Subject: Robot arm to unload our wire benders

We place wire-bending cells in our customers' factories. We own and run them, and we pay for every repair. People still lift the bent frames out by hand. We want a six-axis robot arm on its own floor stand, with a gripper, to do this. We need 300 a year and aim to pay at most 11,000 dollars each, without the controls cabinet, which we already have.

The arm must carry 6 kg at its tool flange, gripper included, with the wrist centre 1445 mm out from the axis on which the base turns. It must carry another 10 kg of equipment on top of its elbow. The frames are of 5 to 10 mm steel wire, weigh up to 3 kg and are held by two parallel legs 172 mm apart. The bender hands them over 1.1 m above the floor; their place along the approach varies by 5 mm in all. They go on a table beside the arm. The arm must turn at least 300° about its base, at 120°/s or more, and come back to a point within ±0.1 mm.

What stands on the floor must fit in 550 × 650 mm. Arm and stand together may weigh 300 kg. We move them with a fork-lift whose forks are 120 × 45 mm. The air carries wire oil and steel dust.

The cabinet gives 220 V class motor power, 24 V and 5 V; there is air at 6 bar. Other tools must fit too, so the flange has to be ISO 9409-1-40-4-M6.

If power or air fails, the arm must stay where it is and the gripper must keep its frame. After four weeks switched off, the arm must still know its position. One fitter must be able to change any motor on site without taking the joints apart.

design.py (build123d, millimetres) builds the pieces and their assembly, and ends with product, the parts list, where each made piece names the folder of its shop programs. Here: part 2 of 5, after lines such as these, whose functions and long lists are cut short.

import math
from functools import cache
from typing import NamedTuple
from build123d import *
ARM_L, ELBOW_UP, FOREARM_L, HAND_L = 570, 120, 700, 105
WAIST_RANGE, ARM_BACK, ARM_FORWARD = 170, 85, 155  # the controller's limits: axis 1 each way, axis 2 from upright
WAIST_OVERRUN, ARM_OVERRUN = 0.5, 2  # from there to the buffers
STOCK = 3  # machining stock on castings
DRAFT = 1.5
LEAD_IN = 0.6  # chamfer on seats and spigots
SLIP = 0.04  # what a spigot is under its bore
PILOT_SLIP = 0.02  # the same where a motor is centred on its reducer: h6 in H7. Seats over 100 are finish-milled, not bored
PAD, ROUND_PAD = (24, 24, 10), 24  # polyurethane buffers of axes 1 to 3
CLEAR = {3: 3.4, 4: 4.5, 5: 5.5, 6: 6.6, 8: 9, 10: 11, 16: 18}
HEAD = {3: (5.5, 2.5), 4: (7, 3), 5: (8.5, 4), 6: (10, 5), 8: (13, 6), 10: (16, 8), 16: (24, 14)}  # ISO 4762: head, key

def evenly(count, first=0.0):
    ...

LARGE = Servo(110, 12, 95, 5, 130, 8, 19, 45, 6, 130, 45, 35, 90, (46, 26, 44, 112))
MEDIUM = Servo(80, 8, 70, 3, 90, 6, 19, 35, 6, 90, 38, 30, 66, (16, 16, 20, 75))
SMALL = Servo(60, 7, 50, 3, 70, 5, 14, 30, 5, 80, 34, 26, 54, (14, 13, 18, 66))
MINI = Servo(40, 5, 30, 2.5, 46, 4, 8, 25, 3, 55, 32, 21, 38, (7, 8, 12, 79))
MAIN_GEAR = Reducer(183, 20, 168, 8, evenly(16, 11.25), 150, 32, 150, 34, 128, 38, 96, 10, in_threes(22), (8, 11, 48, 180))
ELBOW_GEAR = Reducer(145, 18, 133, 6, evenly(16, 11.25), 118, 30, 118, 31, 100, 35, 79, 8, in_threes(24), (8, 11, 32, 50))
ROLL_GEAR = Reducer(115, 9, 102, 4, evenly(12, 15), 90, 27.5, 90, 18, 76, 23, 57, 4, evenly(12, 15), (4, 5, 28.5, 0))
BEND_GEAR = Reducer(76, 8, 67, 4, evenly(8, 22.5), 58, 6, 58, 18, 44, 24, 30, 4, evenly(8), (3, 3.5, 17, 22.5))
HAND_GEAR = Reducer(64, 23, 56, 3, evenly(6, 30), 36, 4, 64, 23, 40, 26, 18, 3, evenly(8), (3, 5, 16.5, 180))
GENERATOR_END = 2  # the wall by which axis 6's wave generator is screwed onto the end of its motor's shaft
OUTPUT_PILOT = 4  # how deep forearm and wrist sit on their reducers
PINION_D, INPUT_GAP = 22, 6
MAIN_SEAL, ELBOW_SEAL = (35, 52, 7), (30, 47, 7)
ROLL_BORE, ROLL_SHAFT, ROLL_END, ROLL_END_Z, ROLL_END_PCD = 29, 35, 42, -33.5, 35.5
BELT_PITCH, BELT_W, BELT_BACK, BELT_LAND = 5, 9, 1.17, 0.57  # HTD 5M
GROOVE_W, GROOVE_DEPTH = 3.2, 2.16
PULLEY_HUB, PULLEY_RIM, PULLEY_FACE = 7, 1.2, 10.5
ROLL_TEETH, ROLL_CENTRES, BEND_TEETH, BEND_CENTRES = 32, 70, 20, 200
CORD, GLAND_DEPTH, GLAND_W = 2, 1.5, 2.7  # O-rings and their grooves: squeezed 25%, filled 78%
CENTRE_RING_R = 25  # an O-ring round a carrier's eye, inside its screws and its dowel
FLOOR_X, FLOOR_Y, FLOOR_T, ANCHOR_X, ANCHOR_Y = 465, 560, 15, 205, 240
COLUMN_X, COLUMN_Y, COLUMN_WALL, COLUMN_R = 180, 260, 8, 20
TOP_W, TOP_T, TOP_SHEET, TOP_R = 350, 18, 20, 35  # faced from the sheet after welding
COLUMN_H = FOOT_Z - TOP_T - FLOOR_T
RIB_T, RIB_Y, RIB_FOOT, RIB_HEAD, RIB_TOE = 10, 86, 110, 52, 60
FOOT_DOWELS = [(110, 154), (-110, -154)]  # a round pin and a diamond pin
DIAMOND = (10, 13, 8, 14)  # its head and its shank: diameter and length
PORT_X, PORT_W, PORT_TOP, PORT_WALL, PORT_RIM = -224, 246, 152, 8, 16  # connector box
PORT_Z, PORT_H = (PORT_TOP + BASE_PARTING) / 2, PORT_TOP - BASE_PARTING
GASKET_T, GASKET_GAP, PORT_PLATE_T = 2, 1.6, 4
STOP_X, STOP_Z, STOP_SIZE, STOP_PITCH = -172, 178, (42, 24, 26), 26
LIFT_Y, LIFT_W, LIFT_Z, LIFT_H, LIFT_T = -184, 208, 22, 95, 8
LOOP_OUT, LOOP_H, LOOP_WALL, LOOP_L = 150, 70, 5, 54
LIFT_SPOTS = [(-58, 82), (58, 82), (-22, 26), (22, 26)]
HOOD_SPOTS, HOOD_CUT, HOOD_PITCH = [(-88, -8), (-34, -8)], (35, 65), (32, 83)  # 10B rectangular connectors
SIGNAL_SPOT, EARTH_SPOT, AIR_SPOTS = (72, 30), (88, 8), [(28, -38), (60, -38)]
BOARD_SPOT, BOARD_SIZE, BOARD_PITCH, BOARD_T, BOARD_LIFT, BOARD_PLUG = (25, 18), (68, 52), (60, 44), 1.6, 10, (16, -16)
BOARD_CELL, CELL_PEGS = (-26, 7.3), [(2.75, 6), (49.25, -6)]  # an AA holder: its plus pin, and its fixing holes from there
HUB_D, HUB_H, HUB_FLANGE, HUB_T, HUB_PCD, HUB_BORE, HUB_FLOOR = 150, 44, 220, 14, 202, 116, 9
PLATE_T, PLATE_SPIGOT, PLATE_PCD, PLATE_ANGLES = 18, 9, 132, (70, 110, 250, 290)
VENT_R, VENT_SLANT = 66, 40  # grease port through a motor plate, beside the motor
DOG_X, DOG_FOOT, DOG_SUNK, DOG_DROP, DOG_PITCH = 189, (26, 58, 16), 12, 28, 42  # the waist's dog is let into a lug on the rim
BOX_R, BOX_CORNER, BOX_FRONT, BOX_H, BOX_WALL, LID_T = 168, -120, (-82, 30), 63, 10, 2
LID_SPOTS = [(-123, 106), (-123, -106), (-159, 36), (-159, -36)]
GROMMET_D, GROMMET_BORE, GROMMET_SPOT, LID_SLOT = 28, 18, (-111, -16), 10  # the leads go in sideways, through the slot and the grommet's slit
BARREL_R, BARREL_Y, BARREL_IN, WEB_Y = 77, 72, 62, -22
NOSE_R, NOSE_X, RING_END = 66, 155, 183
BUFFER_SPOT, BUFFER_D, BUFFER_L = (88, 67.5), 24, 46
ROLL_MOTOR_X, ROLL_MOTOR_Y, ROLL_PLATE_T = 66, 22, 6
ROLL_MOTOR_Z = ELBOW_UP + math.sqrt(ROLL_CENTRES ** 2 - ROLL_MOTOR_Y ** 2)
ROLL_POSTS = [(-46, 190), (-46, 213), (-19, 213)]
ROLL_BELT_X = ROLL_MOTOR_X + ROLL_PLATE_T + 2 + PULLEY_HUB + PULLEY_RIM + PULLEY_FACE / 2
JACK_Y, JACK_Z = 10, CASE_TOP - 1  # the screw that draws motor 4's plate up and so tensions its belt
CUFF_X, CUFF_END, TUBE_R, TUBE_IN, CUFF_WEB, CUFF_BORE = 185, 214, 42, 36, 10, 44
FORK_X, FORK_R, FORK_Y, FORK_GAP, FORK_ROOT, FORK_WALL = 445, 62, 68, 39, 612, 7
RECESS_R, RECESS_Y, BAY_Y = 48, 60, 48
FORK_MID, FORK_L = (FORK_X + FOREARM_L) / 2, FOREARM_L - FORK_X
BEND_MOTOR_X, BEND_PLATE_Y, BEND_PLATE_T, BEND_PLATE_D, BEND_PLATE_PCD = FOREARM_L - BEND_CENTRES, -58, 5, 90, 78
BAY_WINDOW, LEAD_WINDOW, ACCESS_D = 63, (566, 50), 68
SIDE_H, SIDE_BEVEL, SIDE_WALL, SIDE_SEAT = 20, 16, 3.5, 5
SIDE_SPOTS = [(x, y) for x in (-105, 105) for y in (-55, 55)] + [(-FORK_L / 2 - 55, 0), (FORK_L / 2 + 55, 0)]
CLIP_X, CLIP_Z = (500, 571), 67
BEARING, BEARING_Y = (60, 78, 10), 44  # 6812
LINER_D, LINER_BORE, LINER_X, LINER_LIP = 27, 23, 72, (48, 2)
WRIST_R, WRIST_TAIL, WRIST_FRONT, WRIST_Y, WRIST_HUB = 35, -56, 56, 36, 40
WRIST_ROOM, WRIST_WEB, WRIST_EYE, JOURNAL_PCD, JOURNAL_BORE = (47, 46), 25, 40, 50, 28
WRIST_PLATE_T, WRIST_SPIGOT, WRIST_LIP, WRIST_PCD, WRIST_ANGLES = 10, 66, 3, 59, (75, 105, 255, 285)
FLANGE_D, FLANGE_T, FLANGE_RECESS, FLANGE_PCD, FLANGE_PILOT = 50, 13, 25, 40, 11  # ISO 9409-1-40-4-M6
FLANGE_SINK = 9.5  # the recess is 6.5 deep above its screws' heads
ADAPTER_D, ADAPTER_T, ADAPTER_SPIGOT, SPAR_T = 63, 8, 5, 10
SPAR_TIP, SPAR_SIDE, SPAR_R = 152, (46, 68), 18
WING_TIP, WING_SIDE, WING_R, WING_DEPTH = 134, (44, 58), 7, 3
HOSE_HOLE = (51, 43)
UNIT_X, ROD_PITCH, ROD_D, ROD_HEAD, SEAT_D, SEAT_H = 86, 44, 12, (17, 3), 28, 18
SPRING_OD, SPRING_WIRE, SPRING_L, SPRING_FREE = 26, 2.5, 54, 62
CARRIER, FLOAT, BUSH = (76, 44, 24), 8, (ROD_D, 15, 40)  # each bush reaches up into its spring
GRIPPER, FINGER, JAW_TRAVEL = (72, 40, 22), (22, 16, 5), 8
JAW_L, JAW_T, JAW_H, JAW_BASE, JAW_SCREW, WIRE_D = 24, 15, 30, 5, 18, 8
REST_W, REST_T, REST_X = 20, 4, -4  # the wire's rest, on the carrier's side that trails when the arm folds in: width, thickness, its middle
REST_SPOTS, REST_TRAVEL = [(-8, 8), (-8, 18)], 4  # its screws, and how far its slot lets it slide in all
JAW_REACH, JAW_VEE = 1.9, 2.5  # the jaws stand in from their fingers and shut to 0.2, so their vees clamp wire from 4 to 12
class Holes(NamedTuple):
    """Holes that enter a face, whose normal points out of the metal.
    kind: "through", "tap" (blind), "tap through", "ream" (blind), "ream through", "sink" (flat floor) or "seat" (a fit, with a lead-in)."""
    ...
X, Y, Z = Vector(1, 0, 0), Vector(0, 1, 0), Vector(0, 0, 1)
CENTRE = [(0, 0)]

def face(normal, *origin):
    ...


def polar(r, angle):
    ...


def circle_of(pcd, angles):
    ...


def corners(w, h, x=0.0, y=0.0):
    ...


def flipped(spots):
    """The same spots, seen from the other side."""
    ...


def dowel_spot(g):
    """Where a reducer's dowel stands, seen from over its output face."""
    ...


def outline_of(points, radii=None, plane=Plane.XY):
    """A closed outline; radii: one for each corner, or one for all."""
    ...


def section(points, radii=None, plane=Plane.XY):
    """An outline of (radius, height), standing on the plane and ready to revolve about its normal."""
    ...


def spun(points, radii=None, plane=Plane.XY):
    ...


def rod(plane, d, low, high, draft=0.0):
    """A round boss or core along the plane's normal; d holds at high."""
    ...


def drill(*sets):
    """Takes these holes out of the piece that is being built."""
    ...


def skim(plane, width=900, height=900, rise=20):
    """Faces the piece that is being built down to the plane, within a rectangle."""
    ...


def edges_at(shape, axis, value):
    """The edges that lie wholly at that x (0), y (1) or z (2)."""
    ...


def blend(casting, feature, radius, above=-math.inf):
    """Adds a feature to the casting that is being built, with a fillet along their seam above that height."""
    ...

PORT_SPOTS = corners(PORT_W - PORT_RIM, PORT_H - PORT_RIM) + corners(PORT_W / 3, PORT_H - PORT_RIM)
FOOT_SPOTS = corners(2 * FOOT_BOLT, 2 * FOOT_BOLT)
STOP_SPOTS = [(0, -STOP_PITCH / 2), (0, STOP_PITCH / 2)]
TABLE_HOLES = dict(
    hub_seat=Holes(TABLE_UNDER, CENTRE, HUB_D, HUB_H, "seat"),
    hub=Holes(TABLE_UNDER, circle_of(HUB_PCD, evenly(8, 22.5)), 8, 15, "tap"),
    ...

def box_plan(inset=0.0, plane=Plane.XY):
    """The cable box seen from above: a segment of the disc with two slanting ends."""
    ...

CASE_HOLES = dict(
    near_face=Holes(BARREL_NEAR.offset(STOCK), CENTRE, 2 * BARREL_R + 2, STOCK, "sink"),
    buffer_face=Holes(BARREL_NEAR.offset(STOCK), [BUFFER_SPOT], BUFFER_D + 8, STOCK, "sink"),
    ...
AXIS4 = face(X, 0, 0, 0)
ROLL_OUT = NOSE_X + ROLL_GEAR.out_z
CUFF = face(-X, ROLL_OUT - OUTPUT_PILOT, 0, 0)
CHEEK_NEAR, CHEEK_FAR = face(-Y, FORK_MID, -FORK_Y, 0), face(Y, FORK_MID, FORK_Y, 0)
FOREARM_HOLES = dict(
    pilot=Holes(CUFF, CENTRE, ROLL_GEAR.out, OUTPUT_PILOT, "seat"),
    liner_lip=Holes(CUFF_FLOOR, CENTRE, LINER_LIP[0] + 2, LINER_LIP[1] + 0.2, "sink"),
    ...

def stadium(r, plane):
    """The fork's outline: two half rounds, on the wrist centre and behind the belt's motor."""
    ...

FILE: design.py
@cache
def forearm_body():
    """The forearm's outside as cast: cuff, tube and the fork's block with a recess under each cover."""
    hub = ROLL_GEAR.out / 2 + 5
    with BuildPart() as arm:
        with BuildPart(mode=Mode.PRIVATE) as block:
            middle = face(Y, FORK_MID, 0, 0)
            for way in (1, -1):
                extrude(stadium(FORK_R + 2.4, middle), way * (FORK_Y + 2), taper=2)
        tube = spun([(0, CUFF.origin.X - 7), (hub, CUFF.origin.X - 2), (hub + 1, CUFF_X - 5), (NOSE_R, CUFF_X - 2), (NOSE_R, CUFF_END - 2), (TUBE_R, CUFF_END + 8), (TUBE_R, FORK_X), (0, FORK_X)],
                    [0, 0, 0, 0, 14, 10, 0, 0], AXIS4)
        add(block.part)
        blend(arm, tube, 24)
        for cheek in (CHEEK_NEAR, CHEEK_FAR):
            extrude(stadium(RECESS_R + 0.5, cheek.offset(3)), RECESS_Y - FORK_Y - 3, taper=2 * DRAFT, mode=Mode.SUBTRACT)
        for x in CLIP_X:
            add(spun([(0, -12), (9, -12), (7, 2), (0, 2.3)], plane=face(Z, x, 0, CLIP_Z)))
    return arm.part


@cache
def forearm_rooms():
    """The cored hollows: tube and motor bay with their windows, and the slot between the cheeks."""
    web = ROLL_OUT + CUFF_WEB + 2
    with BuildPart() as bay:
        r = FORK_R - FORK_WALL + 2
        extrude(outline_of([(FORK_X - r, -r), (FORK_ROOT - FORK_WALL, -r), (FORK_ROOT - FORK_WALL, r), (FORK_X - r, r)], [r - 1, 6, 6, r - 1], Plane.XZ), BAY_Y, both=True)
        fillet([e for y in (-BAY_Y, BAY_Y) for e in edges_at(bay, 1, y)], 5)
        add(spun([(0, 140), (CUFF_BORE / 2 - STOCK, 140), (CUFF_BORE / 2 - STOCK, web), (TUBE_IN - 1.5, web), (TUBE_IN, web + 8), (TUBE_IN, FORK_X), (ACCESS_D / 2, FORK_X + 10), (ACCESS_D / 2, FORK_ROOT + 5), (0, FORK_ROOT + 5)], plane=AXIS4))
        add(rod(face(Y, BEND_MOTOR_X, 0, 0), BAY_WINDOW, -FORK_Y - 20, FORK_Y + 20))
        add(rod(face(Y, LEAD_WINDOW[0], 0, 0), LEAD_WINDOW[1], 0, FORK_Y + 20))
    with BuildPart() as slot:
        extrude(outline_of(corners(200, 2 * FORK_GAP, FORK_ROOT + 100), 3), 90, both=True)
        with BuildPart(mode=Mode.PRIVATE) as relief:  # lightens the cheeks at their roots
            extrude(outline_of(corners(38, 2 * FORK_R - 28, FORK_ROOT + 20), 10, Plane.XZ), RECESS_Y - 9, both=True)
            fillet([e for y in (9 - RECESS_Y, RECESS_Y - 9) for e in edges_at(relief, 1, y)], 5)
        add(relief.part)
        add(rod(face(Y, FOREARM_L, 0, 0), BEND_GEAR.neck - 2 * STOCK, -FORK_Y - 20, 0))
    return [bay.part, slot.part]


def make_forearm():
    with BuildPart() as arm:
        add(forearm_body())
        add(forearm_rooms(), mode=Mode.SUBTRACT)
        skim(CUFF)
        add(spun([(ROLL_GEAR.out / 2 + 4, 160), (90, 160), (90, CUFF_X), (ROLL_GEAR.out / 2 + 4, CUFF_X)], plane=AXIS4), mode=Mode.SUBTRACT)
        add(rod(AXIS4, 2 * TUBE_IN - 5, ROLL_OUT + CUFF_WEB, ROLL_OUT + CUFF_WEB + 4), mode=Mode.SUBTRACT)  # back-faced for the screws' heads
        skim(CHEEK_NEAR)
        skim(CHEEK_FAR)
        skim(FOREARM_HOLES["clips"].face.shift_origin((FORK_MID, 0, CLIP_Z)), 200, 40)
        drill(*FOREARM_HOLES.values())
    return arm.part


SIDE_HOLES = dict(heads=Holes(face(Z, 0, 0, SIDE_H), SIDE_SPOTS, 8, SIDE_H - SIDE_SEAT, "sink"), screws=Holes(face(-Z, 0, 0, 0), SIDE_SPOTS, CLEAR[4], SIDE_SEAT))


@cache
def side_cover_body():
    """A side cover's outside as cast: a bevelled lid with round ends, over the belt or the wrist's leads."""
    with BuildPart() as cover:
        loft([stadium(r, Plane.XY.offset(z)) for r, z in ((FORK_R + 0.1, -2), (FORK_R - 0.3, SIDE_SEAT), (FORK_R - SIDE_BEVEL, SIDE_H))], ruled=True)
        fillet(edges_at(cover, 2, SIDE_H) + edges_at(cover, 2, SIDE_SEAT), 4)
    return cover.part


def side_cover_room():
    with BuildPart() as room:
        loft([stadium(r, Plane.XY.offset(z)) for r, z in ((RECESS_R + 1, -3), (FORK_R - SIDE_BEVEL - 2, SIDE_H - SIDE_WALL))], ruled=True)
        fillet(edges_at(room, 2, SIDE_H - SIDE_WALL), 4)
    return room.part


def make_side_cover():
    with BuildPart() as cover:
        add(side_cover_body())
        add(side_cover_room(), mode=Mode.SUBTRACT)
        skim(face(-Z, 0, 0, 0))
        drill(*SIDE_HOLES.values())
    return cover.part


# ================================================================ Wrist body

WRIST_NEAR, WRIST_FAR, WRIST_FACE = face(-Y, 0, -WRIST_Y, 0), face(Y, 0, WRIST_Y, 0), face(X, WRIST_FRONT, 0, 0)
WRIST_HOLES = dict(
    pilot=Holes(WRIST_NEAR, CENTRE, BEND_GEAR.out, OUTPUT_PILOT, "seat"),
    reducer=Holes(WRIST_NEAR.offset(-OUTPUT_PILOT), circle_of(BEND_GEAR.out_pcd, BEND_GEAR.out_angles), CLEAR[4], WRIST_Y - OUTPUT_PILOT - WRIST_WEB),
    dowel=Holes(WRIST_NEAR.offset(-OUTPUT_PILOT), flipped(dowel_spot(BEND_GEAR)), BEND_GEAR.dowel[0], WRIST_Y - OUTPUT_PILOT - WRIST_WEB, "ream through"),
    eye=Holes(WRIST_FAR, CENTRE, WRIST_EYE, 14, "seat"),
    web=Holes(face(Y, 0, 4 - WRIST_WEB, 0), CENTRE, WRIST_EYE - 1, 4, "sink"),
    journal=Holes(WRIST_FAR, circle_of(JOURNAL_PCD, (60, 120, 240, 300)), 4, 9, "tap"),
    spigot=Holes(WRIST_FACE.offset(WRIST_LIP), CENTRE, WRIST_SPIGOT, WRIST_LIP, "seat"),
    plate=Holes(WRIST_FACE, circle_of(WRIST_PCD, WRIST_ANGLES), 4, 10, "tap"),
    tail=Holes(face(-X, WRIST_TAIL, 0, 0), circle_of(58.5, (90, 180, 270)), 4, 10, "tap"))  # none beside the plugs' groove


@cache
def wrist_body():
    """The wrist's outside as cast: a round shell for motor 6, crossed by the hub of axis 5."""
    side = WRIST_Y + 2
    with BuildPart() as wrist:
        add(spun([(0, WRIST_TAIL - STOCK), (WRIST_R, WRIST_TAIL - STOCK), (WRIST_R, WRIST_FRONT + WRIST_LIP + 2), (0, WRIST_FRONT + WRIST_LIP + 7)], plane=AXIS4))
        blend(wrist, spun([(0, -side), (WRIST_HUB - 8, -side), (WRIST_HUB, 0), (WRIST_HUB - 8, side), (0, side)], plane=face(Y, 0, 0, 0)), 3)
    return wrist.part


@cache
def wrist_room():
    """Motor 6's cored pocket, with a groove for its plugs and the eye for its leads."""
    with BuildPart() as room:
        extrude(outline_of(corners(*WRIST_ROOM), 7, AXIS4.offset(WRIST_TAIL - 10)), 150)  # open at the tail, where motor 6 leaves
        extrude(outline_of(corners(12, 21, WRIST_ROOM[0] / 2 - 1), 3, AXIS4.offset(WRIST_TAIL - 8)), 148)
        add(rod(face(Y, 0, 0, 0), WRIST_EYE - 5, 0, WRIST_Y + 25))
    return room.part


def make_wrist_body():
    with BuildPart() as wrist:
        add(wrist_body())
        add(wrist_room(), mode=Mode.SUBTRACT)
        skim(WRIST_NEAR)
        skim(WRIST_FAR)
        skim(WRIST_FACE.offset(WRIST_LIP))
        skim(WRIST_HOLES["tail"].face)
        drill(*WRIST_HOLES.values())
    return wrist.part


# ================================================================ Plates and sections

FLAT = Plane.XY
ANCHORS = corners(2 * ANCHOR_X, 2 * ANCHOR_Y) + [(ANCHOR_X, 0), (-ANCHOR_X, 0), (0, ANCHOR_Y), (0, -ANCHOR_Y)]
TOP_HOLES = dict(bolts=Holes(FLAT.offset(TOP_T), FOOT_SPOTS, 16, TOP_T, "tap through"), dowel=Holes(FLAT.offset(TOP_T), FOOT_DOWELS[:1], 10, TOP_T, "ream through"),
                 diamond=Holes(FLAT.offset(TOP_T), FOOT_DOWELS[1:], DIAMOND[2], TOP_T, "ream through"))


def make_floor_plate():
    with BuildPart() as plate:
        with BuildSketch():
            RectangleRounded(FLOOR_X, FLOOR_Y, 10)
            with Locations(ANCHORS):
                Circle(CLEAR[16] / 2, mode=Mode.SUBTRACT)
        extrude(amount=FLOOR_T)
    return plate.part


def hollow_section(plane, w, h, wall, r, length):
    with BuildPart() as tube:
        with BuildSketch(plane):
            RectangleRounded(w, h, r)
            RectangleRounded(w - 2 * wall, h - 2 * wall, r - wall, mode=Mode.SUBTRACT)
        extrude(amount=length)
    return tube.part


def make_column():
    return hollow_section(FLAT, COLUMN_X, COLUMN_Y, COLUMN_WALL, COLUMN_R, COLUMN_H)


def make_rib():
    with BuildPart() as rib:
        extrude(outline_of([(0, 0), (RIB_FOOT, 0), (RIB_FOOT, RIB_TOE), (RIB_HEAD, COLUMN_H), (0, COLUMN_H)]), RIB_T)
    return rib.part


def make_top_plate():
    with BuildPart() as plate:
        with BuildSketch():
            RectangleRounded(TOP_W, TOP_W, TOP_R)
            Circle(60, mode=Mode.SUBTRACT)  # vents the column
        extrude(amount=TOP_T)
        drill(*TOP_HOLES.values())
    return plate.part


def make_lifting_plate():
    with BuildPart() as plate:
        with BuildSketch():
            with Locations((0, LIFT_H / 2)):
                RectangleRounded(LIFT_W, LIFT_H, 2)
            with Locations(LIFT_SPOTS):
                Circle(CLEAR[10] / 2, mode=Mode.SUBTRACT)
        extrude(amount=LIFT_T)
    return plate.part


def make_fork_loop():
    return hollow_section(FLAT, LOOP_OUT, LOOP_H, LOOP_WALL, LOOP_WALL + 2, LOOP_L)


PANEL_FRONT = FLAT.offset(PORT_PLATE_T)
BOARD_SPOTS = corners(*BOARD_PITCH)
PANEL_HOLES = dict(
    hoods=Holes(PANEL_FRONT, [spot for hood in HOOD_SPOTS for spot in corners(*HOOD_PITCH, *hood)], 4, PORT_PLATE_T, "tap through"),
    fittings=Holes(PANEL_FRONT, [SIGNAL_SPOT, *AIR_SPOTS], 12, PORT_PLATE_T, "tap through"),
    earth=Holes(PANEL_FRONT, [EARTH_SPOT], 5, PORT_PLATE_T, "tap through"),
    standoffs=Holes(PANEL_FRONT, corners(*BOARD_PITCH, *BOARD_SPOT), 4.2, PORT_PLATE_T, "ream through"))


def make_connector_plate():
    with BuildPart() as plate:
        with BuildSketch():
            RectangleRounded(PORT_W, PORT_H, 3)
            with Locations(PORT_SPOTS):
                Circle(CLEAR[5] / 2, mode=Mode.SUBTRACT)
            with Locations(HOOD_SPOTS):
                RectangleRounded(*HOOD_CUT, 2, mode=Mode.SUBTRACT)
        extrude(amount=PORT_PLATE_T)
        drill(*PANEL_HOLES.values())
    return plate.part


def make_connector_gasket():
    with BuildPart() as gasket:
        with BuildSketch():
            RectangleRounded(PORT_W, PORT_H, 3)
            RectangleRounded(PORT_W - 2 * PORT_RIM, PORT_H - 2 * PORT_RIM, 6, mode=Mode.SUBTRACT)
            with Locations(PORT_SPOTS):
                Circle(CLEAR[5] / 2, mode=Mode.SUBTRACT)
        extrude(amount=GASKET_T)
    return gasket.part


def make_battery_board():
    with BuildPart() as board:
        with BuildSketch():
            Rectangle(*BOARD_SIZE)
            with Locations(BOARD_SPOTS):
                Circle(1.6, mode=Mode.SUBTRACT)
            with Locations([(BOARD_CELL[0] + x, BOARD_CELL[1] + y) for x, y in CELL_PEGS]):
                Circle(1.3, mode=Mode.SUBTRACT)
        extrude(amount=BOARD_T)
    return board.part


def make_cable_lid():
    with BuildPart() as lid:
        with BuildSketch():
            add(box_plan())
            with Locations(LID_SPOTS):
                Circle(CLEAR[4] / 2, mode=Mode.SUBTRACT)
            with Locations(GROMMET_SPOT):
                Circle(GROMMET_D / 2, mode=Mode.SUBTRACT)
                Rectangle(BOX_R, LID_SLOT, align=(Align.MIN, Align.CENTER), mode=Mode.SUBTRACT)
        extrude(amount=LID_T)
    return lid.part


def make_tail_lid():  # closes the wrist behind motor 6
    with BuildPart() as lid:
        with BuildSketch():
            Circle(WRIST_R - 0.5)
            with Locations(WRIST_HOLES["tail"].spots):
                Circle(CLEAR[4] / 2, mode=Mode.SUBTRACT)
        extrude(amount=LID_T)
    return lid.part


COVER_GAP = 0.3
NOTCH = (40, MEDIUM.plug[0] + 1)  # lets the barrel cover pass over motor 3's encoder plug


def make_barrel_cover():  # follows motor 3's frame at 0.3, a seam that a bead of sealant closes
    with BuildPart() as cover:
        with BuildSketch():
            Circle(BARREL_R - 3)
            add(servo_section(MEDIUM, FLAT, COVER_GAP), mode=Mode.SUBTRACT)
            with Locations((0, -MEDIUM.frame / 2)):
                RectangleRounded(NOTCH[0], 2 * (NOTCH[1] + COVER_GAP), 2, mode=Mode.SUBTRACT)
            with Locations(CASE_HOLES["barrel_cover"].spots):
                Circle(CLEAR[4] / 2, mode=Mode.SUBTRACT)
        extrude(amount=LID_T)
    return cover.part


ROLL_PLATE_TOP = 33
ROLL_PLATE_POSTS = [(y - ROLL_MOTOR_Y, z - ROLL_MOTOR_Z) for y, z in ROLL_POSTS]
ROLL_PLATE_HOLES = dict(motor=Holes(face(-Z, 0, 0, 0), circle_of(SMALL.pcd, evenly(4, 45)), 5, ROLL_PLATE_T, "tap through"),
                        posts=Holes(FLAT.offset(ROLL_PLATE_T), ROLL_PLATE_POSTS, 5, ROLL_PLATE_T, "tap through"),
                        jack=Holes(face(Y, JACK_Y - ROLL_MOTOR_Y, ROLL_PLATE_TOP, ROLL_PLATE_T / 2), CENTRE, 3, 7, "tap"))


def make_roll_motor_plate():
    with BuildPart() as plate:
        with BuildSketch():
            add(outline_of([(32, -32), (32, ROLL_PLATE_TOP), (-76, ROLL_PLATE_TOP), (-76, -8), (-34, -32)], 7))
            Circle(SMALL.pilot / 2 + 0.2, mode=Mode.SUBTRACT)
        extrude(amount=ROLL_PLATE_T)
        drill(*ROLL_PLATE_HOLES.values())
    return plate.part


BEND_PLATE_HOLES = Holes(face(-Z, 0, 0, 0), circle_of(MINI.pcd, evenly(4, 45)), 4, BEND_PLATE_T, "tap through")


def make_bend_motor_plate():  # slides 1.5 each way in its slots; a spring gauge in its eye sets the belt's pull
    with BuildPart() as plate:
        with BuildSketch():
            Circle(BEND_PLATE_D / 2 + 0.5)
            Circle(MINI.pilot / 2 + 0.2, mode=Mode.SUBTRACT)
            with Locations(FOREARM_HOLES["plate"].spots):
                SlotCenterToCenter(3, CLEAR[4], mode=Mode.SUBTRACT)
            with Locations((-BEND_PLATE_PCD / 2, 0)):
                Circle(2.5, mode=Mode.SUBTRACT)
        extrude(amount=BEND_PLATE_T)
        drill(BEND_PLATE_HOLES)
    return plate.part


JAW_HOLES = Holes(face(Y, JAW_SCREW, JAW_BASE, JAW_T / 2), [(0, -4), (0, 4)], CLEAR[3], JAW_BASE)


def make_jaw():
    """A foot for two screws, and a tapering finger whose square vee meets a wire that lies on the table."""
    vee, x = JAW_H - WIRE_D / 2, -JAW_REACH
    with BuildPart() as jaw:
        extrude(outline_of([(x, 0), (JAW_L, 0), (JAW_L, JAW_BASE), (14, JAW_BASE), (14, 11), (x + 4, JAW_H), (x, JAW_H), (x, vee + JAW_VEE), (x + JAW_VEE, vee), (x, vee - JAW_VEE)],
                           [0, 0, 0, 1, 0, 0, 0, 0, 1, 0]), JAW_T)
        drill(JAW_HOLES)
    return jaw.part


def make_wire_rest():
    """Stands on the carrier's side and meets the wire's near side; its slot sets it to the wire's thickness."""
    top = CARRIER[2] + GRIPPER[2] + FINGER[2] + JAW_H - WIRE_D
    (x, low), (_, high) = REST_SPOTS
    with BuildPart() as rest:
        with BuildSketch():
            with Locations((REST_X, top / 2)):
                RectangleRounded(REST_W, top, 2)
            with Locations((x, (low + high) / 2)):
                SlotCenterToCenter(high - low + REST_TRAVEL, CLEAR[4], rotation=90, mode=Mode.SUBTRACT)
        extrude(amount=REST_T)
    return rest.part


# ================================================================ Turned pieces: outlines of (radius, z, chamfer)

C = LEAD_IN
HUB_OUTLINE = [(22, 3 - HUB_T), (MAIN_GEAR.out / 2, 3 - HUB_T), (MAIN_GEAR.out / 2, -HUB_T, C), (HUB_FLANGE / 2, -HUB_T, 1), (HUB_FLANGE / 2, 0, 1), ((HUB_D - SLIP) / 2, 0),
               ((HUB_D - SLIP) / 2, HUB_H, 1), (HUB_BORE / 2, HUB_H, C), (HUB_BORE / 2, HUB_FLOOR), (22, HUB_FLOOR, C)]
HUB_UNDER = face(-Z, 0, 0, -HUB_T)
HUB_HOLES = dict(
    table=Holes(HUB_UNDER, TABLE_HOLES["hub"].spots, CLEAR[8], HUB_T),
    table_dowel=Holes(HUB_UNDER, TABLE_HOLES["hub_dowel"].spots, 8, HUB_T, "ream through"),
    reducer=Holes(HUB_UNDER.offset(-3), circle_of(MAIN_GEAR.out_pcd, MAIN_GEAR.out_angles), CLEAR[10], HUB_FLOOR + HUB_T - 3),
    reducer_dowel=Holes(HUB_UNDER.offset(-3), flipped(dowel_spot(MAIN_GEAR)), 8, 10, "ream"),
    plate=Holes(FLAT.offset(HUB_H), circle_of(PLATE_PCD, PLATE_ANGLES), 6, 14, "tap"))

PLATE_OUTLINE = [(22, MAIN_SEAL[2] - PLATE_SPIGOT), (MAIN_SEAL[1] / 2, MAIN_SEAL[2] - PLATE_SPIGOT), (MAIN_SEAL[1] / 2, -PLATE_SPIGOT, C), ((HUB_BORE - PILOT_SLIP) / 2, -PLATE_SPIGOT, C), ((HUB_BORE - PILOT_SLIP) / 2, 0),
                 (HUB_D / 2 - 1, 0, C), (HUB_D / 2 - 1, PLATE_T, 1), (LARGE.pilot / 2, PLATE_T, C), (LARGE.pilot / 2, PLATE_T - LARGE.lip - 0.5), (22, PLATE_T - LARGE.lip - 0.5, C)]
PLATE_HOLES = dict(motor=Holes(FLAT.offset(PLATE_T), circle_of(LARGE.pcd, evenly(4, 45)), 8, PLATE_T, "tap through"),
                   screws=Holes(FLAT.offset(PLATE_T), circle_of(PLATE_PCD, PLATE_ANGLES), CLEAR[6], PLATE_T))
PLATE_RING_Z = -PLATE_SPIGOT / 2
PLATE_GROOVE = (HUB_BORE / 2 - GLAND_DEPTH, PLATE_RING_Z - GLAND_W / 2, PLATE_RING_Z + GLAND_W / 2)  # radius of its floor, from, to
VENT = Plane(Pos(-VENT_R, 0, PLATE_T) * Rot(0, -VENT_SLANT, 0))
VENT_HOLES = [Holes(VENT.offset(3), CENTRE, 5, 6 + (PLATE_T + PLATE_SPIGOT) / math.cos(math.radians(VENT_SLANT))), Holes(VENT.offset(3), CENTRE, 6, 15, "tap")]

RING_L = RING_END - NOSE_X
RING_OUTLINE = [(ROLL_GEAR.neck / 2 + 0.3, ROLL_GEAR.flange), (ROLL_GEAR.od / 2 + 0.05, ROLL_GEAR.flange), (ROLL_GEAR.od / 2 + 0.05, 0.4, C), (NOSE_R, 0.4, C), (NOSE_R, RING_L, 1), (ROLL_GEAR.neck / 2 + 0.3, RING_L, C)]
RING_HOLES = dict(heads=Holes(FLAT.offset(RING_L), CASE_HOLES["roll"].spots, 8, 9, "sink"),
                  screws=Holes(FLAT.offset(RING_L - 9), CASE_HOLES["roll"].spots, CLEAR[4], RING_L - 9 - ROLL_GEAR.flange))

LINER_L = ROLL_OUT - LINER_X
LINER_OUTLINE = [(LINER_BORE / 2, -LINER_L, C), (LINER_D / 2, -LINER_L, C), (LINER_D / 2, 0), (LINER_LIP[0] / 2, 0, 0.4), (LINER_LIP[0] / 2, LINER_LIP[1]),
                 ((CUFF_BORE - 0.2) / 2, LINER_LIP[1]), ((CUFF_BORE - 0.2) / 2, CUFF_WEB, C), (LINER_BORE / 2, CUFF_WEB, 2)]

ROLL_PULLEY_R = ROLL_TEETH * BELT_PITCH / (2 * math.pi) - BELT_LAND
ROLL_PULLEY_FACE = 13
ROLL_PULLEY_L = NOSE_X + ROLL_END_Z - ROLL_BELT_X + ROLL_PULLEY_FACE / 2
ROLL_PULLEY_OUTLINE = [(ROLL_BORE / 2, 0, C), (ROLL_PULLEY_R, 0), (ROLL_PULLEY_R, ROLL_PULLEY_FACE), (22.6, ROLL_PULLEY_FACE), (22.6, ROLL_PULLEY_L + 3, 0.3),
                       (ROLL_END / 2, ROLL_PULLEY_L + 3, 0.4), (ROLL_END / 2, ROLL_PULLEY_L), (ROLL_BORE / 2, ROLL_PULLEY_L)]
ROLL_PULLEY_HOLES = Holes(face(-Z, 0, 0, 0), circle_of(ROLL_END_PCD, evenly(6)), 3.6, ROLL_PULLEY_L)

JOURNAL_L = BEARING_Y + BEARING[2] - WRIST_Y
JOURNAL_OUTLINE = [(JOURNAL_BORE / 2, -3, 1), ((WRIST_EYE - SLIP) / 2, -3, C), ((WRIST_EYE - SLIP) / 2, 0), (BEARING[0] / 2 + 0.006, 0, C), (BEARING[0] / 2 + 0.006, JOURNAL_L),
                   (BEARING[0] / 2 + 2.5, JOURNAL_L), (BEARING[0] / 2 + 2.5, JOURNAL_L + 3, C), (JOURNAL_BORE / 2, JOURNAL_L + 3, 2)]
JOURNAL_HOLES = dict(heads=Holes(FLAT.offset(JOURNAL_L + 3), WRIST_HOLES["journal"].spots, 8, 8, "sink"),
                     screws=Holes(FLAT.offset(JOURNAL_L - 5), WRIST_HOLES["journal"].spots, CLEAR[4], JOURNAL_L - 5))

WRIST_PLATE_OUTLINE = [(MINI.pilot / 2, 0, C), ((WRIST_SPIGOT - SLIP) / 2, 0, 0.4), ((WRIST_SPIGOT - SLIP) / 2, WRIST_LIP + 0.3), (WRIST_R, WRIST_LIP + 0.3), (WRIST_R, WRIST_PLATE_T, 1),
                       (HAND_GEAR.body / 2, WRIST_PLATE_T, C), (HAND_GEAR.body / 2, WRIST_PLATE_T - HAND_GEAR.depth - 0.5), (MINI.pilot / 2, WRIST_PLATE_T - HAND_GEAR.depth - 0.5)]
WRIST_PLATE_TOP = FLAT.offset(WRIST_PLATE_T)
WRIST_PLATE_HOLES = dict(
    heads=Holes(WRIST_PLATE_TOP, WRIST_HOLES["plate"].spots, 7.5, 5, "sink"),
    screws=Holes(WRIST_PLATE_TOP.offset(-5), WRIST_HOLES["plate"].spots, CLEAR[4], WRIST_PLATE_T - 5),
    motor=Holes(WRIST_PLATE_TOP, circle_of(MINI.pcd, evenly(4, 45)), 4, WRIST_PLATE_T, "tap through"),
    reducer=Holes(WRIST_PLATE_TOP, circle_of(HAND_GEAR.pcd, HAND_GEAR.angles), 3, WRIST_PLATE_T, "tap through"))

FLANGE_OUTLINE = [(0, -FLANGE_T - 3), ((FLANGE_PILOT - SLIP) / 2, -FLANGE_T - 3, C), ((FLANGE_PILOT - SLIP) / 2, -FLANGE_T), (FLANGE_D / 2 - 0.01, -FLANGE_T, C), (FLANGE_D / 2 - 0.01, 0, C),
                  (FLANGE_RECESS / 2, 0, C), (FLANGE_RECESS / 2, -FLANGE_SINK), (0, -FLANGE_SINK)]
TOOL_SPOTS, TOOL_DOWEL = circle_of(FLANGE_PCD, evenly(4, 45)), [(FLANGE_PCD / 2, 0)]
FLANGE_HOLES = dict(tool=Holes(FLAT, TOOL_SPOTS, 6, FLANGE_T, "tap through"), dowel=Holes(FLAT, TOOL_DOWEL, 6, FLANGE_T, "ream through"),
                    reducer=Holes(FLAT.offset(-FLANGE_SINK), circle_of(HAND_GEAR.out_pcd, HAND_GEAR.out_angles), CLEAR[3], FLANGE_T - FLANGE_SINK),
                    reducer_dowel=Holes(FLAT, dowel_spot(HAND_GEAR), HAND_GEAR.dowel[0], FLANGE_T, "ream through"))
FLANGE_DOT = Holes(face(Y, 0, FLANGE_D / 2, 3 - FLANGE_T), CENTRE, 2, 1, "sink")  # axis 6's zero

ADAPTER_OUTLINE = [(0, -ADAPTER_SPIGOT), ((FLANGE_RECESS - SLIP) / 2, -ADAPTER_SPIGOT, C), ((FLANGE_RECESS - SLIP) / 2, 0), (ADAPTER_D / 2, 0, 1), (ADAPTER_D / 2, ADAPTER_T, C),
                   ((FLANGE_RECESS - SLIP) / 2, ADAPTER_T), ((FLANGE_RECESS - SLIP) / 2, ADAPTER_T + 3, C), (0, ADAPTER_T + 3)]
ADAPTER_HOLES = dict(screws=Holes(FLAT.offset(ADAPTER_T), TOOL_SPOTS, CLEAR[6], ADAPTER_T), dowel=Holes(FLAT.offset(ADAPTER_T), TOOL_DOWEL, 6, ADAPTER_T, "ream through"))

ROD_L = SEAT_H + SPRING_L + CARRIER[2] - FLOAT - ROD_HEAD[1]
ROD_OUTLINE = [(0, 0), (ROD_D / 2 - 0.03, 0, C), (ROD_D / 2 - 0.03, ROD_L), (ROD_HEAD[0] / 2, ROD_L), (ROD_HEAD[0] / 2, ROD_L + ROD_HEAD[1], C), (0, ROD_L + ROD_HEAD[1])]
ROD_HOLES = dict(screw=Holes(face(-Z, 0, 0, 0), CENTRE, 6, 15, "tap"))
SEAT_OUTLINE = [(ROD_D / 2, 0, C), (SEAT_D / 2, 0, C), (SEAT_D / 2, SEAT_H, C), (SPRING_OD / 2 - SPRING_WIRE - 0.5, SEAT_H), (SPRING_OD / 2 - SPRING_WIRE - 0.5, SEAT_H + 6, 1), (ROD_D / 2, SEAT_H + 6, C)]


def turned(outline, *holes, groove=None):
    with BuildPart() as piece:
        revolve(section(outline), Axis.Z)
        if groove:
            r, low, high = groove
            revolve(section([(r, low), (r + 5, low), (r + 5, high), (r, high)]), Axis.Z, mode=Mode.SUBTRACT)
        drill(*holes)
    return piece.part


def make_waist_hub():  # joins the waist reducer's carrier to the turntable
    return turned(HUB_OUTLINE, *HUB_HOLES.values())

def make_motor_plate():
    return turned(PLATE_OUTLINE, *PLATE_HOLES.values(), *VENT_HOLES, groove=PLATE_GROOVE)


def make_roll_ring():
    return turned(RING_OUTLINE, *RING_HOLES.values())


def make_roll_liner():  # keeps the wrist's leads off the spinning hollow shaft; its lip is shut in between reducer and forearm
    return turned(LINER_OUTLINE)


def groove_angles(teeth):
    return evenly(teeth, 90 - 180 / teeth)


def grooves(teeth, plane):
    """The round-bottomed grooves of a belt pulley."""
    r = teeth * BELT_PITCH / (2 * math.pi) - BELT_LAND
    with BuildSketch() as sketch:
        with PolarLocations(r - GROOVE_DEPTH + GROOVE_W / 2 + 1.5, teeth, groove_angles(teeth)[0]):
            SlotCenterToCenter(3, GROOVE_W)
    return plane * sketch.sketch


def make_roll_pulley():
    with BuildPart() as pulley:
        revolve(section(ROLL_PULLEY_OUTLINE), Axis.Z)
        extrude(grooves(ROLL_TEETH, FLAT), ROLL_PULLEY_FACE, mode=Mode.SUBTRACT)
        drill(ROLL_PULLEY_HOLES)
    return pulley.part


def make_wrist_journal():
    return turned(JOURNAL_OUTLINE, *JOURNAL_HOLES.values())


def make_wrist_plate():
    return turned(WRIST_PLATE_OUTLINE, *WRIST_PLATE_HOLES.values())


def make_tool_flange():
    return turned(FLANGE_OUTLINE, *FLANGE_HOLES.values(), FLANGE_DOT)


def make_gripper_adapter():
    return turned(ADAPTER_OUTLINE, *ADAPTER_HOLES.values())


def make_guide_rod():
    return turned(ROD_OUTLINE, *ROD_HOLES.values())


def make_spring_seat():
    return turned(SEAT_OUTLINE)


def make_float_spring():
    return turned([(SPRING_OD / 2 - SPRING_WIRE, 0), (SPRING_OD / 2, 0), (SPRING_OD / 2, SPRING_L), (SPRING_OD / 2 - SPRING_WIRE, SPRING_L)])


# ================================================================ Milled pieces

STOP_BLOCK = (STOP_SIZE[1], STOP_SIZE[0], STOP_SIZE[2])
STOP_HOLES = dict(heads=Holes(FLAT.offset(STOP_BLOCK[2]), STOP_SPOTS, 14, 9, "sink"), screws=Holes(FLAT.offset(STOP_BLOCK[2] - 9), STOP_SPOTS, CLEAR[8], STOP_BLOCK[2] - 9))
STOP_DOWEL = Holes(face(-Z, 0, 0, 0), CENTRE, 10, 18, "ream")
# Stretched out with 6 kg, the waist brings 150 J. A buffer takes 65 of them in 4 mm and the arm's own give the rest, at 40 kN:
# 75 MPa on the buffer, 350 MPa in the hardened dog, 200 MPa in its pocket, 510 MPa of shear in the stop's dowel before its two M8 help.
DOG_SLANT = 180 - WAIST_RANGE - WAIST_OVERRUN  # the dog's flanks lean so much, and so its buffers land flat on the stop
DOG_HALF = DOG_X * math.tan(math.radians(DOG_SLANT)) - (STOP_SIZE[1] / 2 + PAD[2]) / math.cos(math.radians(DOG_SLANT))
DOG_TONGUE = [(x, side * (DOG_HALF + x * math.tan(math.radians(DOG_SLANT)))) for side in (-1, 1) for x in (side * DOG_FOOT[0] / 2, -side * DOG_FOOT[0] / 2)]
DOG_FLANKS = [Pos(0, side * DOG_HALF, DOG_FOOT[2] + DOG_DROP / 2) * Rot(0, 0, side * DOG_SLANT) * Rot(-side * 90, 0, 0) for side in (-1, 1)]
DOG_SPOTS = [(0, y) for _, y in TABLE_HOLES["dog"].spots]
DOG_HOLES = dict(heads=Holes(FLAT.offset(DOG_FOOT[2]), DOG_SPOTS, 14, 9, "sink"), screws=Holes(FLAT.offset(DOG_FOOT[2] - 9), DOG_SPOTS, CLEAR[8], DOG_FOOT[2] - 9))
ROD_SPOTS = [(-ROD_PITCH / 2, 0), (ROD_PITCH / 2, 0)]
GRIPPER_SPOTS = [(0, -12), (0, 12)]
CARRIER_HOLES = dict(
    rods=Holes(FLAT.offset(CARRIER[2] - FLOAT - ROD_HEAD[1]), ROD_SPOTS, BUSH[1], CARRIER[2] - FLOAT - ROD_HEAD[1], "ream through"),
    rod_heads=Holes(FLAT.offset(CARRIER[2]), ROD_SPOTS, ROD_HEAD[0] + 1, FLOAT + ROD_HEAD[1], "sink"),
    heads=Holes(face(-Z, 0, 0, 0), GRIPPER_SPOTS, 8, 5, "sink"),
    screws=Holes(face(-Z, 0, 0, 5), GRIPPER_SPOTS, CLEAR[4], CARRIER[2] - 5),
    rest=Holes(Plane((0, CARRIER[1] / 2, 0), x_dir=-X, z_dir=Y), REST_SPOTS, 4, 10, "tap"))


def block(size, *holes):
    """A bar with round upright corners, standing on z = 0."""
    with BuildPart() as piece:
        with BuildSketch():
            RectangleRounded(size[0], size[1], 2)
        extrude(amount=size[2])
        drill(*holes)
    return piece.part


def make_waist_stop():
    return block(STOP_BLOCK, *STOP_HOLES.values(), STOP_DOWEL)


def make_stop_dog():
    with BuildPart() as dog:
        extrude(outline_of(corners(*DOG_FOOT[:2]), 6), DOG_FOOT[2])
        extrude(outline_of(DOG_TONGUE), DOG_FOOT[2] + DOG_DROP)
        drill(*DOG_HOLES.values())
    return dog.part


def make_gripper_carrier():
    return block(CARRIER, *CARRIER_HOLES.values())


SPAR_CORNERS = [(SPAR_TIP, 0), SPAR_SIDE, (-SPAR_SIDE[0], SPAR_SIDE[1]), (-SPAR_TIP, 0), (-SPAR_SIDE[0], -SPAR_SIDE[1]), (SPAR_SIDE[0], -SPAR_SIDE[1])]
WINGS = [[(way * WING_TIP, 0), (way * WING_SIDE[0], way * WING_SIDE[1]), (way * WING_SIDE[0], -way * WING_SIDE[1])] for way in (1, -1)]
SPAR_RODS = [(way * UNIT_X + x, 0) for way in (1, -1) for x, _ in ROD_SPOTS]
SPAR_WING = face(-Z, 0, 0, WING_DEPTH)
SPAR_HOLES = dict(
    pilot=Holes(face(-Z, 0, 0, 0), CENTRE, FLANGE_RECESS, SPAR_T, "seat"),
    screws=Holes(face(-Z, 0, 0, 0), TOOL_SPOTS, CLEAR[6], SPAR_T),
    dowel=Holes(face(-Z, 0, 0, 0), TOOL_DOWEL, 6, SPAR_T, "ream through"),
    rods=Holes(SPAR_WING, SPAR_RODS, CLEAR[6], SPAR_T - WING_DEPTH),
    hoses=Holes(SPAR_WING, corners(2 * HOSE_HOLE[0] + 2, 2 * HOSE_HOLE[1] - 6), 12, SPAR_T - WING_DEPTH))


def make_gripper_plate():
    with BuildPart() as spar:
        extrude(outline_of(SPAR_CORNERS, SPAR_R), SPAR_T)
        for wing in WINGS:
            extrude(outline_of(wing, WING_R), WING_DEPTH, mode=Mode.SUBTRACT)
        drill(*SPAR_HOLES.values())
    return spar.part


# ================================================================ Bought: servo motors. The flange's face is z = 0, the shaft points up

PLAY = 0.05  # between the running parts of one unit


def servo_section(m, plane, gap=0.0):
    """The square frame with its corners relieved for the screws, or with a gap the opening for it. The large frame is fluted."""
    relief = m.frame - 2 * (polar(m.pcd / 2, 45)[0] - HEAD[m.screw][0] / 2 - 1)
    with BuildSketch() as sketch:
        Rectangle(m.frame + 2 * gap, m.frame + 2 * gap)
        with Locations(corners(m.frame, m.frame)):
            RectangleRounded(relief - 2 * gap, relief - 2 * gap, relief / 8 - gap, mode=Mode.SUBTRACT)
        if m is LARGE:
            with PolarLocations(m.frame / 2, 4), Locations((0, -31), (0, 31)):
                Circle(2.5, mode=Mode.SUBTRACT)
    return plane * sketch.sketch


def shaft_end(m):
    """The tapped hole in the end of a motor's shaft."""
    return Holes(FLAT.offset(m.reach), CENTRE, *{MINI: (3, 7), SMALL: (5, 10)}.get(m, (6, 16)))


def make_servo_stator(m):
    with BuildPart() as stator:
        extrude(outline_of(corners(m.frame, m.frame), m.frame / 14), -m.flange)
        extrude(servo_section(m, FLAT.offset(-m.flange)), m.flange - m.stator)
        add(spun([(0, 0), (m.pilot / 2 - 0.01, 0), (m.pilot / 2 - 0.01, m.lip, 0.4), (0, m.lip)]))
        add([rod(FLAT, m.frame / 2 + 1, -m.stator, -2 * m.flange), rod(FLAT, m.shaft + 2 * PLAY, -m.stator, m.lip)], mode=Mode.SUBTRACT)
        drill(Holes(FLAT, circle_of(m.pcd, evenly(4, 45)), CLEAR[m.screw], m.flange))
    return stator.part


def keyed(m, low, high, play=0.0):
    """The shaft's end with its key, or with play the room for it."""
    with BuildPart() as shaft:
        with BuildSketch(FLAT.offset(low)):
            Circle(m.shaft / 2 + play)
            with Locations((m.shaft / 2, 0)):
                Rectangle(0.8 * m.key + 4 * play, m.key + 2 * play)
        extrude(amount=high - low)
    return shaft.part


def make_servo_rotor(m):
    magnets, tail = (-m.stator + PLAY, -2 * m.flange - PLAY), -m.stator - m.brake - m.encoder / 2
    with BuildPart() as rotor:
        add(spun([(0, tail), (m.shaft / 2, tail), (m.shaft / 2, magnets[0]), (m.frame / 4, magnets[0]), (m.frame / 4, magnets[1]), (m.shaft / 2, magnets[1]), (m.shaft / 2, m.reach, 0.5), (0, m.reach)]))
        add(keyed(m, m.lip + 4, m.reach - 3))
        drill(shaft_end(m))
    return rotor.part


def make_servo_brake(m):
    with BuildPart() as brake:
        extrude(servo_section(m, FLAT.offset(-m.stator)), -m.brake)
        add(rod(FLAT, m.shaft + 2 * PLAY, -m.stator - m.brake, 0), mode=Mode.SUBTRACT)
    return brake.part


def plug_places(m):
    """Where the power plug and the encoder plug stand on the motor's side."""
    aside = m.plug[1] / 2 + 1
    return Pos(m.frame / 2, aside, -m.plug[3]), Pos(m.frame / 2, -aside, -m.stator - m.brake - m.encoder / 2)


def make_servo_encoder(m):
    top, socket = -m.stator - m.brake, plug_places(m)[1].position
    with BuildPart() as encoder:
        add(spun([(0, top), (m.cap / 2, top), (m.cap / 2 - 1, top - m.encoder), (0, top - m.encoder)], [0, 0, m.cap / 12, 0]))
        with Locations((m.frame / 4, socket.Y, socket.Z)):
            Box(m.frame / 2, m.plug[1], m.plug[1])
        add(rod(FLAT, m.shaft + 2 * PLAY, socket.Z - PLAY, 0), mode=Mode.SUBTRACT)
    return encoder.part


def plug_mouth(m):
    """The barrel's diameter and the point where the lead leaves it, toward the flange."""
    height, width, length, _ = m.plug
    d = min(width - 2, height - 1)
    return d, Vector(height - d / 2 - 0.5, 0, length)


def make_servo_plug(m):
    (height, width, length, _), (d, mouth) = m.plug, plug_mouth(m)
    with BuildPart() as plug:
        add(spun([(0, 0), (width / 2, 0), (width / 2, height), (0, height)], [0, 0, width / 5, 0], face(X, 0, 0, 0)))
        add(spun([(0, 0), (d / 2, 0), (d / 2, length, d / 8), (0, length)], plane=face(Z, mouth.X, 0, 0)))
    return plug.part


# ================================================================ Bought: reducers

def oring_radii(g):
    """Where the O-rings lie: behind the flange, and at the rim of the output face."""
    return g.body / 2 + CORD, g.out / 2 - (4 if g is MAIN_GEAR else 3)


def oring_groove(r, low):
    return spun(corners(GLAND_W, GLAND_DEPTH, r, low + GLAND_DEPTH / 2))


def make_reducer_case(g):
    """The ring gear's case. A cycloidal carrier runs right through it; a strain wave's output sits in its top."""
    body, neck = g.body / 2 - 0.01, g.neck / 2 - 0.01
    outside = [(body, -g.depth, C), (body, 0), (g.od / 2, 0, 0.4), (g.od / 2, g.flange, 0.4)] + ([(neck, g.flange), (neck, g.top, C)] if g.top > g.flange else [])
    bore = g.out / 2 + PLAY
    inside = {ROLL_GEAR: [(bore, g.top), (bore, 2), (ROLL_SHAFT / 2 + PLAY, 2), (ROLL_SHAFT / 2 + PLAY, -g.depth)],
              BEND_GEAR: [(bore, g.top), (bore, 0), (MINI.shaft / 2 + PLAY, 0), (MINI.shaft / 2 + PLAY, -g.depth)],
              HAND_GEAR: [(bore, g.top), (bore, 3), (14, 3), (14, -g.depth)]}.get(g, [(bore, g.top), (bore, -g.depth)])
    with BuildPart() as case:
        revolve(section(outside + inside), Axis.Z)
        drill(Holes(FLAT.offset(g.flange), circle_of(g.pcd, g.angles), CLEAR[g.screw], g.flange))
        if g is HAND_GEAR:
            drill(Holes(FLAT.offset(g.flange), circle_of(g.pcd, g.angles), 6, 4, "sink"))
        if g in (MAIN_GEAR, ELBOW_GEAR):
            add(oring_groove(oring_radii(g)[0], 0), mode=Mode.SUBTRACT)
    return case.part


def output_holes(g):
    return Holes(FLAT.offset(g.out_z), circle_of(g.out_pcd, g.out_angles), g.out_screw, 2 * g.out_screw + 1, "tap through")


def make_reducer_output(g):
    r = g.out / 2 - 0.01
    eye = PINION_D / 2 + 0.5
    inside = {ROLL_GEAR: [(ROLL_SHAFT / 2 + 0.5, g.out_z), (ROLL_SHAFT / 2 + 0.5, 2 + PLAY), (r, 2 + PLAY)],
              BEND_GEAR: [(0, g.out_z), (0, 11), (18, 11), (18, PLAY), (r, PLAY)],
              HAND_GEAR: [(FLANGE_PILOT / 2, g.out_z), (FLANGE_PILOT / 2, 18), (14, 18), (14, 3 + PLAY), (r, 3 + PLAY)]}.get(
        g, [(20, g.out_z), (20, g.out_z - 6), (eye, g.out_z - 6), (eye, 22 - g.depth), (20, 22 - g.depth), (20, -g.depth), (r, -g.depth)])
    with BuildPart() as output:
        revolve(section([(r, g.out_z, C), *inside]), Axis.Z)
        drill(output_holes(g), Holes(FLAT.offset(g.out_z), dowel_spot(g), *g.dowel[:2]))
        if g in (MAIN_GEAR, ELBOW_GEAR):
            add([oring_groove(ring, g.out_z - GLAND_DEPTH) for ring in (oring_radii(g)[1], CENTRE_RING_R)], mode=Mode.SUBTRACT)
    return output.part


def make_input_gear(m, sizes):
    """A cycloidal reducer's input pinion, bored and keyed for its motor; in the motor's coordinates."""
    sleeve, end, tip = sizes
    with BuildPart() as gear:
        revolve(section([(3.3, INPUT_GAP), (sleeve / 2, INPUT_GAP, C), (sleeve / 2, end, 2), (PINION_D / 2, end), (PINION_D / 2, tip, 1), (3.3, tip)]), Axis.Z)
        add(keyed(m, 0, m.reach, 0.01), mode=Mode.SUBTRACT)
    return gear.part


ROLL_INPUT_HOLES = Holes(face(-Z, 0, 0, ROLL_END_Z), ROLL_PULLEY_HOLES.spots, 3, 5.5, "tap through")


def make_roll_input():
    end, shaft, bore = ROLL_END / 2 - 0.01, ROLL_SHAFT / 2, ROLL_BORE / 2
    return turned([(bore, ROLL_END_Z), (end, ROLL_END_Z, 0.4), (end, -ROLL_GEAR.depth - PLAY), (shaft, -ROLL_GEAR.depth - PLAY), (shaft, ROLL_GEAR.top), (bore, ROLL_GEAR.top)], ROLL_INPUT_HOLES)


def make_bend_input():
    tip = -BEND_GEAR.depth - 21
    with BuildPart() as shaft:
        revolve(section([(0, tip), (MINI.shaft / 2, tip, 0.5), (MINI.shaft / 2, PLAY), (17.5, PLAY), (17.5, 11 - PLAY), (0, 11 - PLAY)]), Axis.Z)
        add(keyed(MINI, tip + 3, -BEND_GEAR.depth - 1))
    return shaft.part


def make_hand_input():
    """Its blind bore stops on the end of the motor's shaft, and a screw holds it there; in the motor's coordinates."""
    back, end, hub = WRIST_PLATE_T - 1, MINI.reach + GENERATOR_END, FLANGE_PILOT / 2 - 0.2
    with BuildPart() as generator:
        revolve(section([(0, back), (14 - PLAY, back, C), (14 - PLAY, MINI.reach - 1), (hub, MINI.reach - 1), (hub, end), (0, end)]), Axis.Z)
        add([keyed(MINI, 0, MINI.reach - 2, 0.01), rod(FLAT, MINI.shaft + 0.02, 0, MINI.reach), rod(FLAT, CLEAR[3], 0, end)], mode=Mode.SUBTRACT)
    return generator.part


# ================================================================ Bought: belts, bearing, seals

PULLEY_MID = PULLEY_HUB + PULLEY_RIM + PULLEY_FACE / 2


def pulley_screw(m):
    """The set screw's hole in a pulley's hub; the screw bears on the key."""
    return Holes(face(X, m.shaft / 2 + 0.4 * m.key + 6, 0, PULLEY_HUB / 2), CENTRE, 4, 6, "tap through")


def make_pulley(m, teeth, rim=3):
    r, low = teeth * BELT_PITCH / (2 * math.pi) - BELT_LAND, PULLEY_HUB + PULLEY_RIM
    hub, high = pulley_screw(m).face.origin.X, low + PULLEY_FACE
    with BuildPart() as pulley:
        flanged = [(r + rim, PULLEY_HUB), (r + rim, low), (r, low), (r, high), (r + rim, high), (r + rim, high + PULLEY_RIM), (0, high + PULLEY_RIM)]
        revolve(section([(0, 0), (hub, 0), (hub, PULLEY_HUB), *(flanged if rim else [(r, PULLEY_HUB), (r, high), (0, high)])]), Axis.Z)
        extrude(grooves(teeth, FLAT.offset(low)) & (FLAT.offset(low) * Face(Wire.make_circle(r + 1))), PULLEY_FACE, mode=Mode.SUBTRACT)
        add(keyed(m, -1, 30, 0.01), mode=Mode.SUBTRACT)
        drill(pulley_screw(m))
    return pulley.part


def make_belt(teeth, centres):
    """A toothed belt round two equal pulleys, the first at the origin and the second along x."""
    r = teeth * BELT_PITCH / (2 * math.pi)
    wrap = math.pi * r

    def point(s, h):
        half, s = divmod(s, centres + wrap)
        turn = max(s - centres, 0) / r
        x, y = min(s, centres) + (r + h) * math.sin(turn), (r + h) * math.cos(turn)
        return (centres - x, -y) if half else (x, y)

    tooth = [(-1.5, 0), (-0.8, 1.8), (0.8, 1.8), (1.5, 0)]
    inside = [point((k + 0.5) * BELT_PITCH + u, -BELT_LAND - depth) for k in range(teeth + 2 * centres // BELT_PITCH) for u, depth in tooth]
    with BuildPart() as belt:
        with BuildSketch(FLAT.offset(-BELT_W / 2)):
            with Locations((centres / 2, 0)):
                SlotCenterToCenter(centres, 2 * (r + BELT_BACK))
            Polygon(*inside[::-1], align=None, mode=Mode.SUBTRACT)
        extrude(amount=BELT_W)
    return belt.part


def make_ring(inside, outside, height):
    return turned([(inside / 2, 0), (outside / 2, 0), (outside / 2, height), (inside / 2, height)])


def make_bearing_ring(seat, land):
    """From its seat to the land that faces the other ring."""
    seat, land, w = seat / 2, land / 2, BEARING[2]
    row = 1.5 + (PLAY if seat > land else 0)
    return turned([(seat, 0, 0.5), (land, 0, 0.5), (land, w / 2 - row), (land + row, w / 2), (land, w / 2 + row), (land, w, 0.5), (seat, w, 0.5)])


def make_lip_seal(shaft, od, w):
    r, out = shaft / 2, od / 2
    return turned([(r + 1.5, 0), (out, 0, C), (out, w, C), (out - 2.3, w), (out - 2.3, 2), (r + 2.1, 2), (r + 2.5, w - 0.5), (r + 1.6, w - 0.4), (r, 0.72 * w), (r + 1.4, 2)])


def make_oring(r):
    with BuildPart() as ring:
        Torus(r, CORD / 2)
    return ring.part


def make_grommet(hole, bore, wall):
    """A rubber grommet in a wall that lies between z = 0 and wall."""
    r = hole / 2
    return turned([(bore / 2, -1.5), (r + 1, -1.5), (r + 1.5, 0), (r, 0), (r, wall), (r + 3, wall), (r + 3, wall + 2, 1), (bore / 2, wall + 2)])


def make_access_plug():
    r = ACCESS_D / 2
    return turned([(0, -2), (r - 4, -2), (r - 4, -FORK_WALL - 4), (r - 1, -FORK_WALL - 4), (r + 0.8, -FORK_WALL - 1.5), (r + 0.8, -FORK_WALL), (r, -FORK_WALL), (r, 0), (r + 2, 0), (r + 2, 2, 1), (0, 2)])


ENCODER_LEAD = (MEDIUM.plug[1] / 2 + 1, MEDIUM.frame / 2 + plug_mouth(MEDIUM)[1].X)  # beside and above axis 3


def make_barrel_grommet():
    """Fills the barrel cover's notch, round the encoder's lead; in the cover's coordinates."""
    with BuildPart() as grommet:
        for lip, low, high in ((0.8, -2, 0), (0, 0, LID_T), (2.5, LID_T, LID_T + 2)):
            plan = corners(NOTCH[0] + 2 * lip, NOTCH[1] + lip, 0, -(MEDIUM.frame + NOTCH[1] + lip) / 2 - COVER_GAP)
            extrude(outline_of(plan, [0, 0, 2 + lip, 2 + lip], FLAT.offset(low)), high - low)
        add(rod(face(Z, ENCODER_LEAD[0], -ENCODER_LEAD[1], 0), 5, -2, LID_T + 2), mode=Mode.SUBTRACT)
    return grommet.part


def make_buffer():
    return turned([(4.2, 0), (BUFFER_D / 2, 0), (BUFFER_D / 2, BUFFER_L, 2), (7, BUFFER_L), (7, BUFFER_L - 10), (4.2, BUFFER_L - 10)])


def make_stop_pad():
    return block(PAD)


def make_round_pad():
    return turned([(0, 0), (ROUND_PAD / 2, 0), (ROUND_PAD / 2, PAD[2], 1), (0, PAD[2])])


LEAD_BUSH_T, LEAD_BUSH_HOLES = 8, [(0, -4), (0, 4)]


def make_lead_bush():
    """Sits in the journal's bore and grips motor 6's two leads."""
    return turned([(0, 0), (JOURNAL_BORE / 2 + 0.3, 0, 1), (JOURNAL_BORE / 2 + 0.3, LEAD_BUSH_T), (0, LEAD_BUSH_T)], Holes(FLAT.offset(LEAD_BUSH_T), LEAD_BUSH_HOLES, 4, LEAD_BUSH_T))


# ================================================================ Bought: harness and air

HOOD, HOOD_GLAND, HOOD_INSERT = (43, 73, 84), 34, 20
GLAND_L, AIR_L, SIGNAL_L = 32, 22, 46


def hexagon(across, plane):
    return outline_of(circle_of(across / math.cos(math.pi / 6), evenly(6)), plane=plane)


def make_connector_housing():
    w, h, _ = HOOD
    with BuildPart() as housing:
        extrude(outline_of(corners(w, HOOD_PITCH[1] + 10), 4), 4)
        extrude(outline_of(corners(w - 1, h - 1), 5), 26)
        extrude(outline_of(corners(HOOD_CUT[0] - 1, HOOD_CUT[1] - 1), 2), -HOOD_INSERT)
        with Locations([(0, side * (h / 2 + 1), 25) for side in (-1, 1)]):  # locking levers
            Box(20, 3, 22)
        with Locations([(side * (w / 2 + 0.5), end * 26, 24) for side in (-1, 1) for end in (-1, 1)]):
            Box(2, 9, 20)
        drill(Holes(FLAT.offset(4), corners(*HOOD_PITCH), CLEAR[4], 4))
    return housing.part


def make_connector_hood():
    w, h, top = HOOD
    with BuildPart() as hood:
        loft([outline_of(corners(w - 1, high), 5, FLAT.offset(z)) for z, high in ((26, h - 1), (top - 22, h - 1), (top, h - 14))], ruled=True)
        extrude(hexagon(34, FLAT.offset(top)), 8)
        extrude(hexagon(32, FLAT.offset(top + 14)), 11)
        add(spun([(0, top), (14.5, top), (14.5, top + HOOD_GLAND, 4), (0, top + HOOD_GLAND)]))
    return hood.part


def make_signal_socket():
    with BuildPart() as socket:
        add(rod(FLAT, 12, -12, 12))
        extrude(hexagon(17, FLAT), 4)
    return socket.part


def make_signal_plug():
    return turned([(6, 5), (9, 5, 1), (9, 18, 1), (7.5, 18), (7.5, 22), (9, 22), (9, SIGNAL_L - 10), (6, SIGNAL_L, 1), (0, SIGNAL_L), (0, 12), (6, 12)])


def make_air_fitting(thread, stub, across, length):
    with BuildPart() as fitting:
        add(spun([(0, -stub), (thread / 2, -stub), (thread / 2, 0), (across / 2 - 1, 0), (across / 2 - 1, length - 4), (3.7, length - 4), (3.7, length - 2), (across / 2 - 1, length - 2), (across / 2 - 1, length), (0, length)]))
        extrude(hexagon(across, FLAT), 6)
        add([rod(FLAT, 2.4, -stub, length), rod(FLAT, 6.1, 4, length)], mode=Mode.SUBTRACT)
        if thread > 10:  # a union takes a tube at each end
            add(rod(FLAT, 6.1, -stub, 0), mode=Mode.SUBTRACT)
    return fitting.part


DRAIN_AXIS, DRAIN_REACH = 13, 21
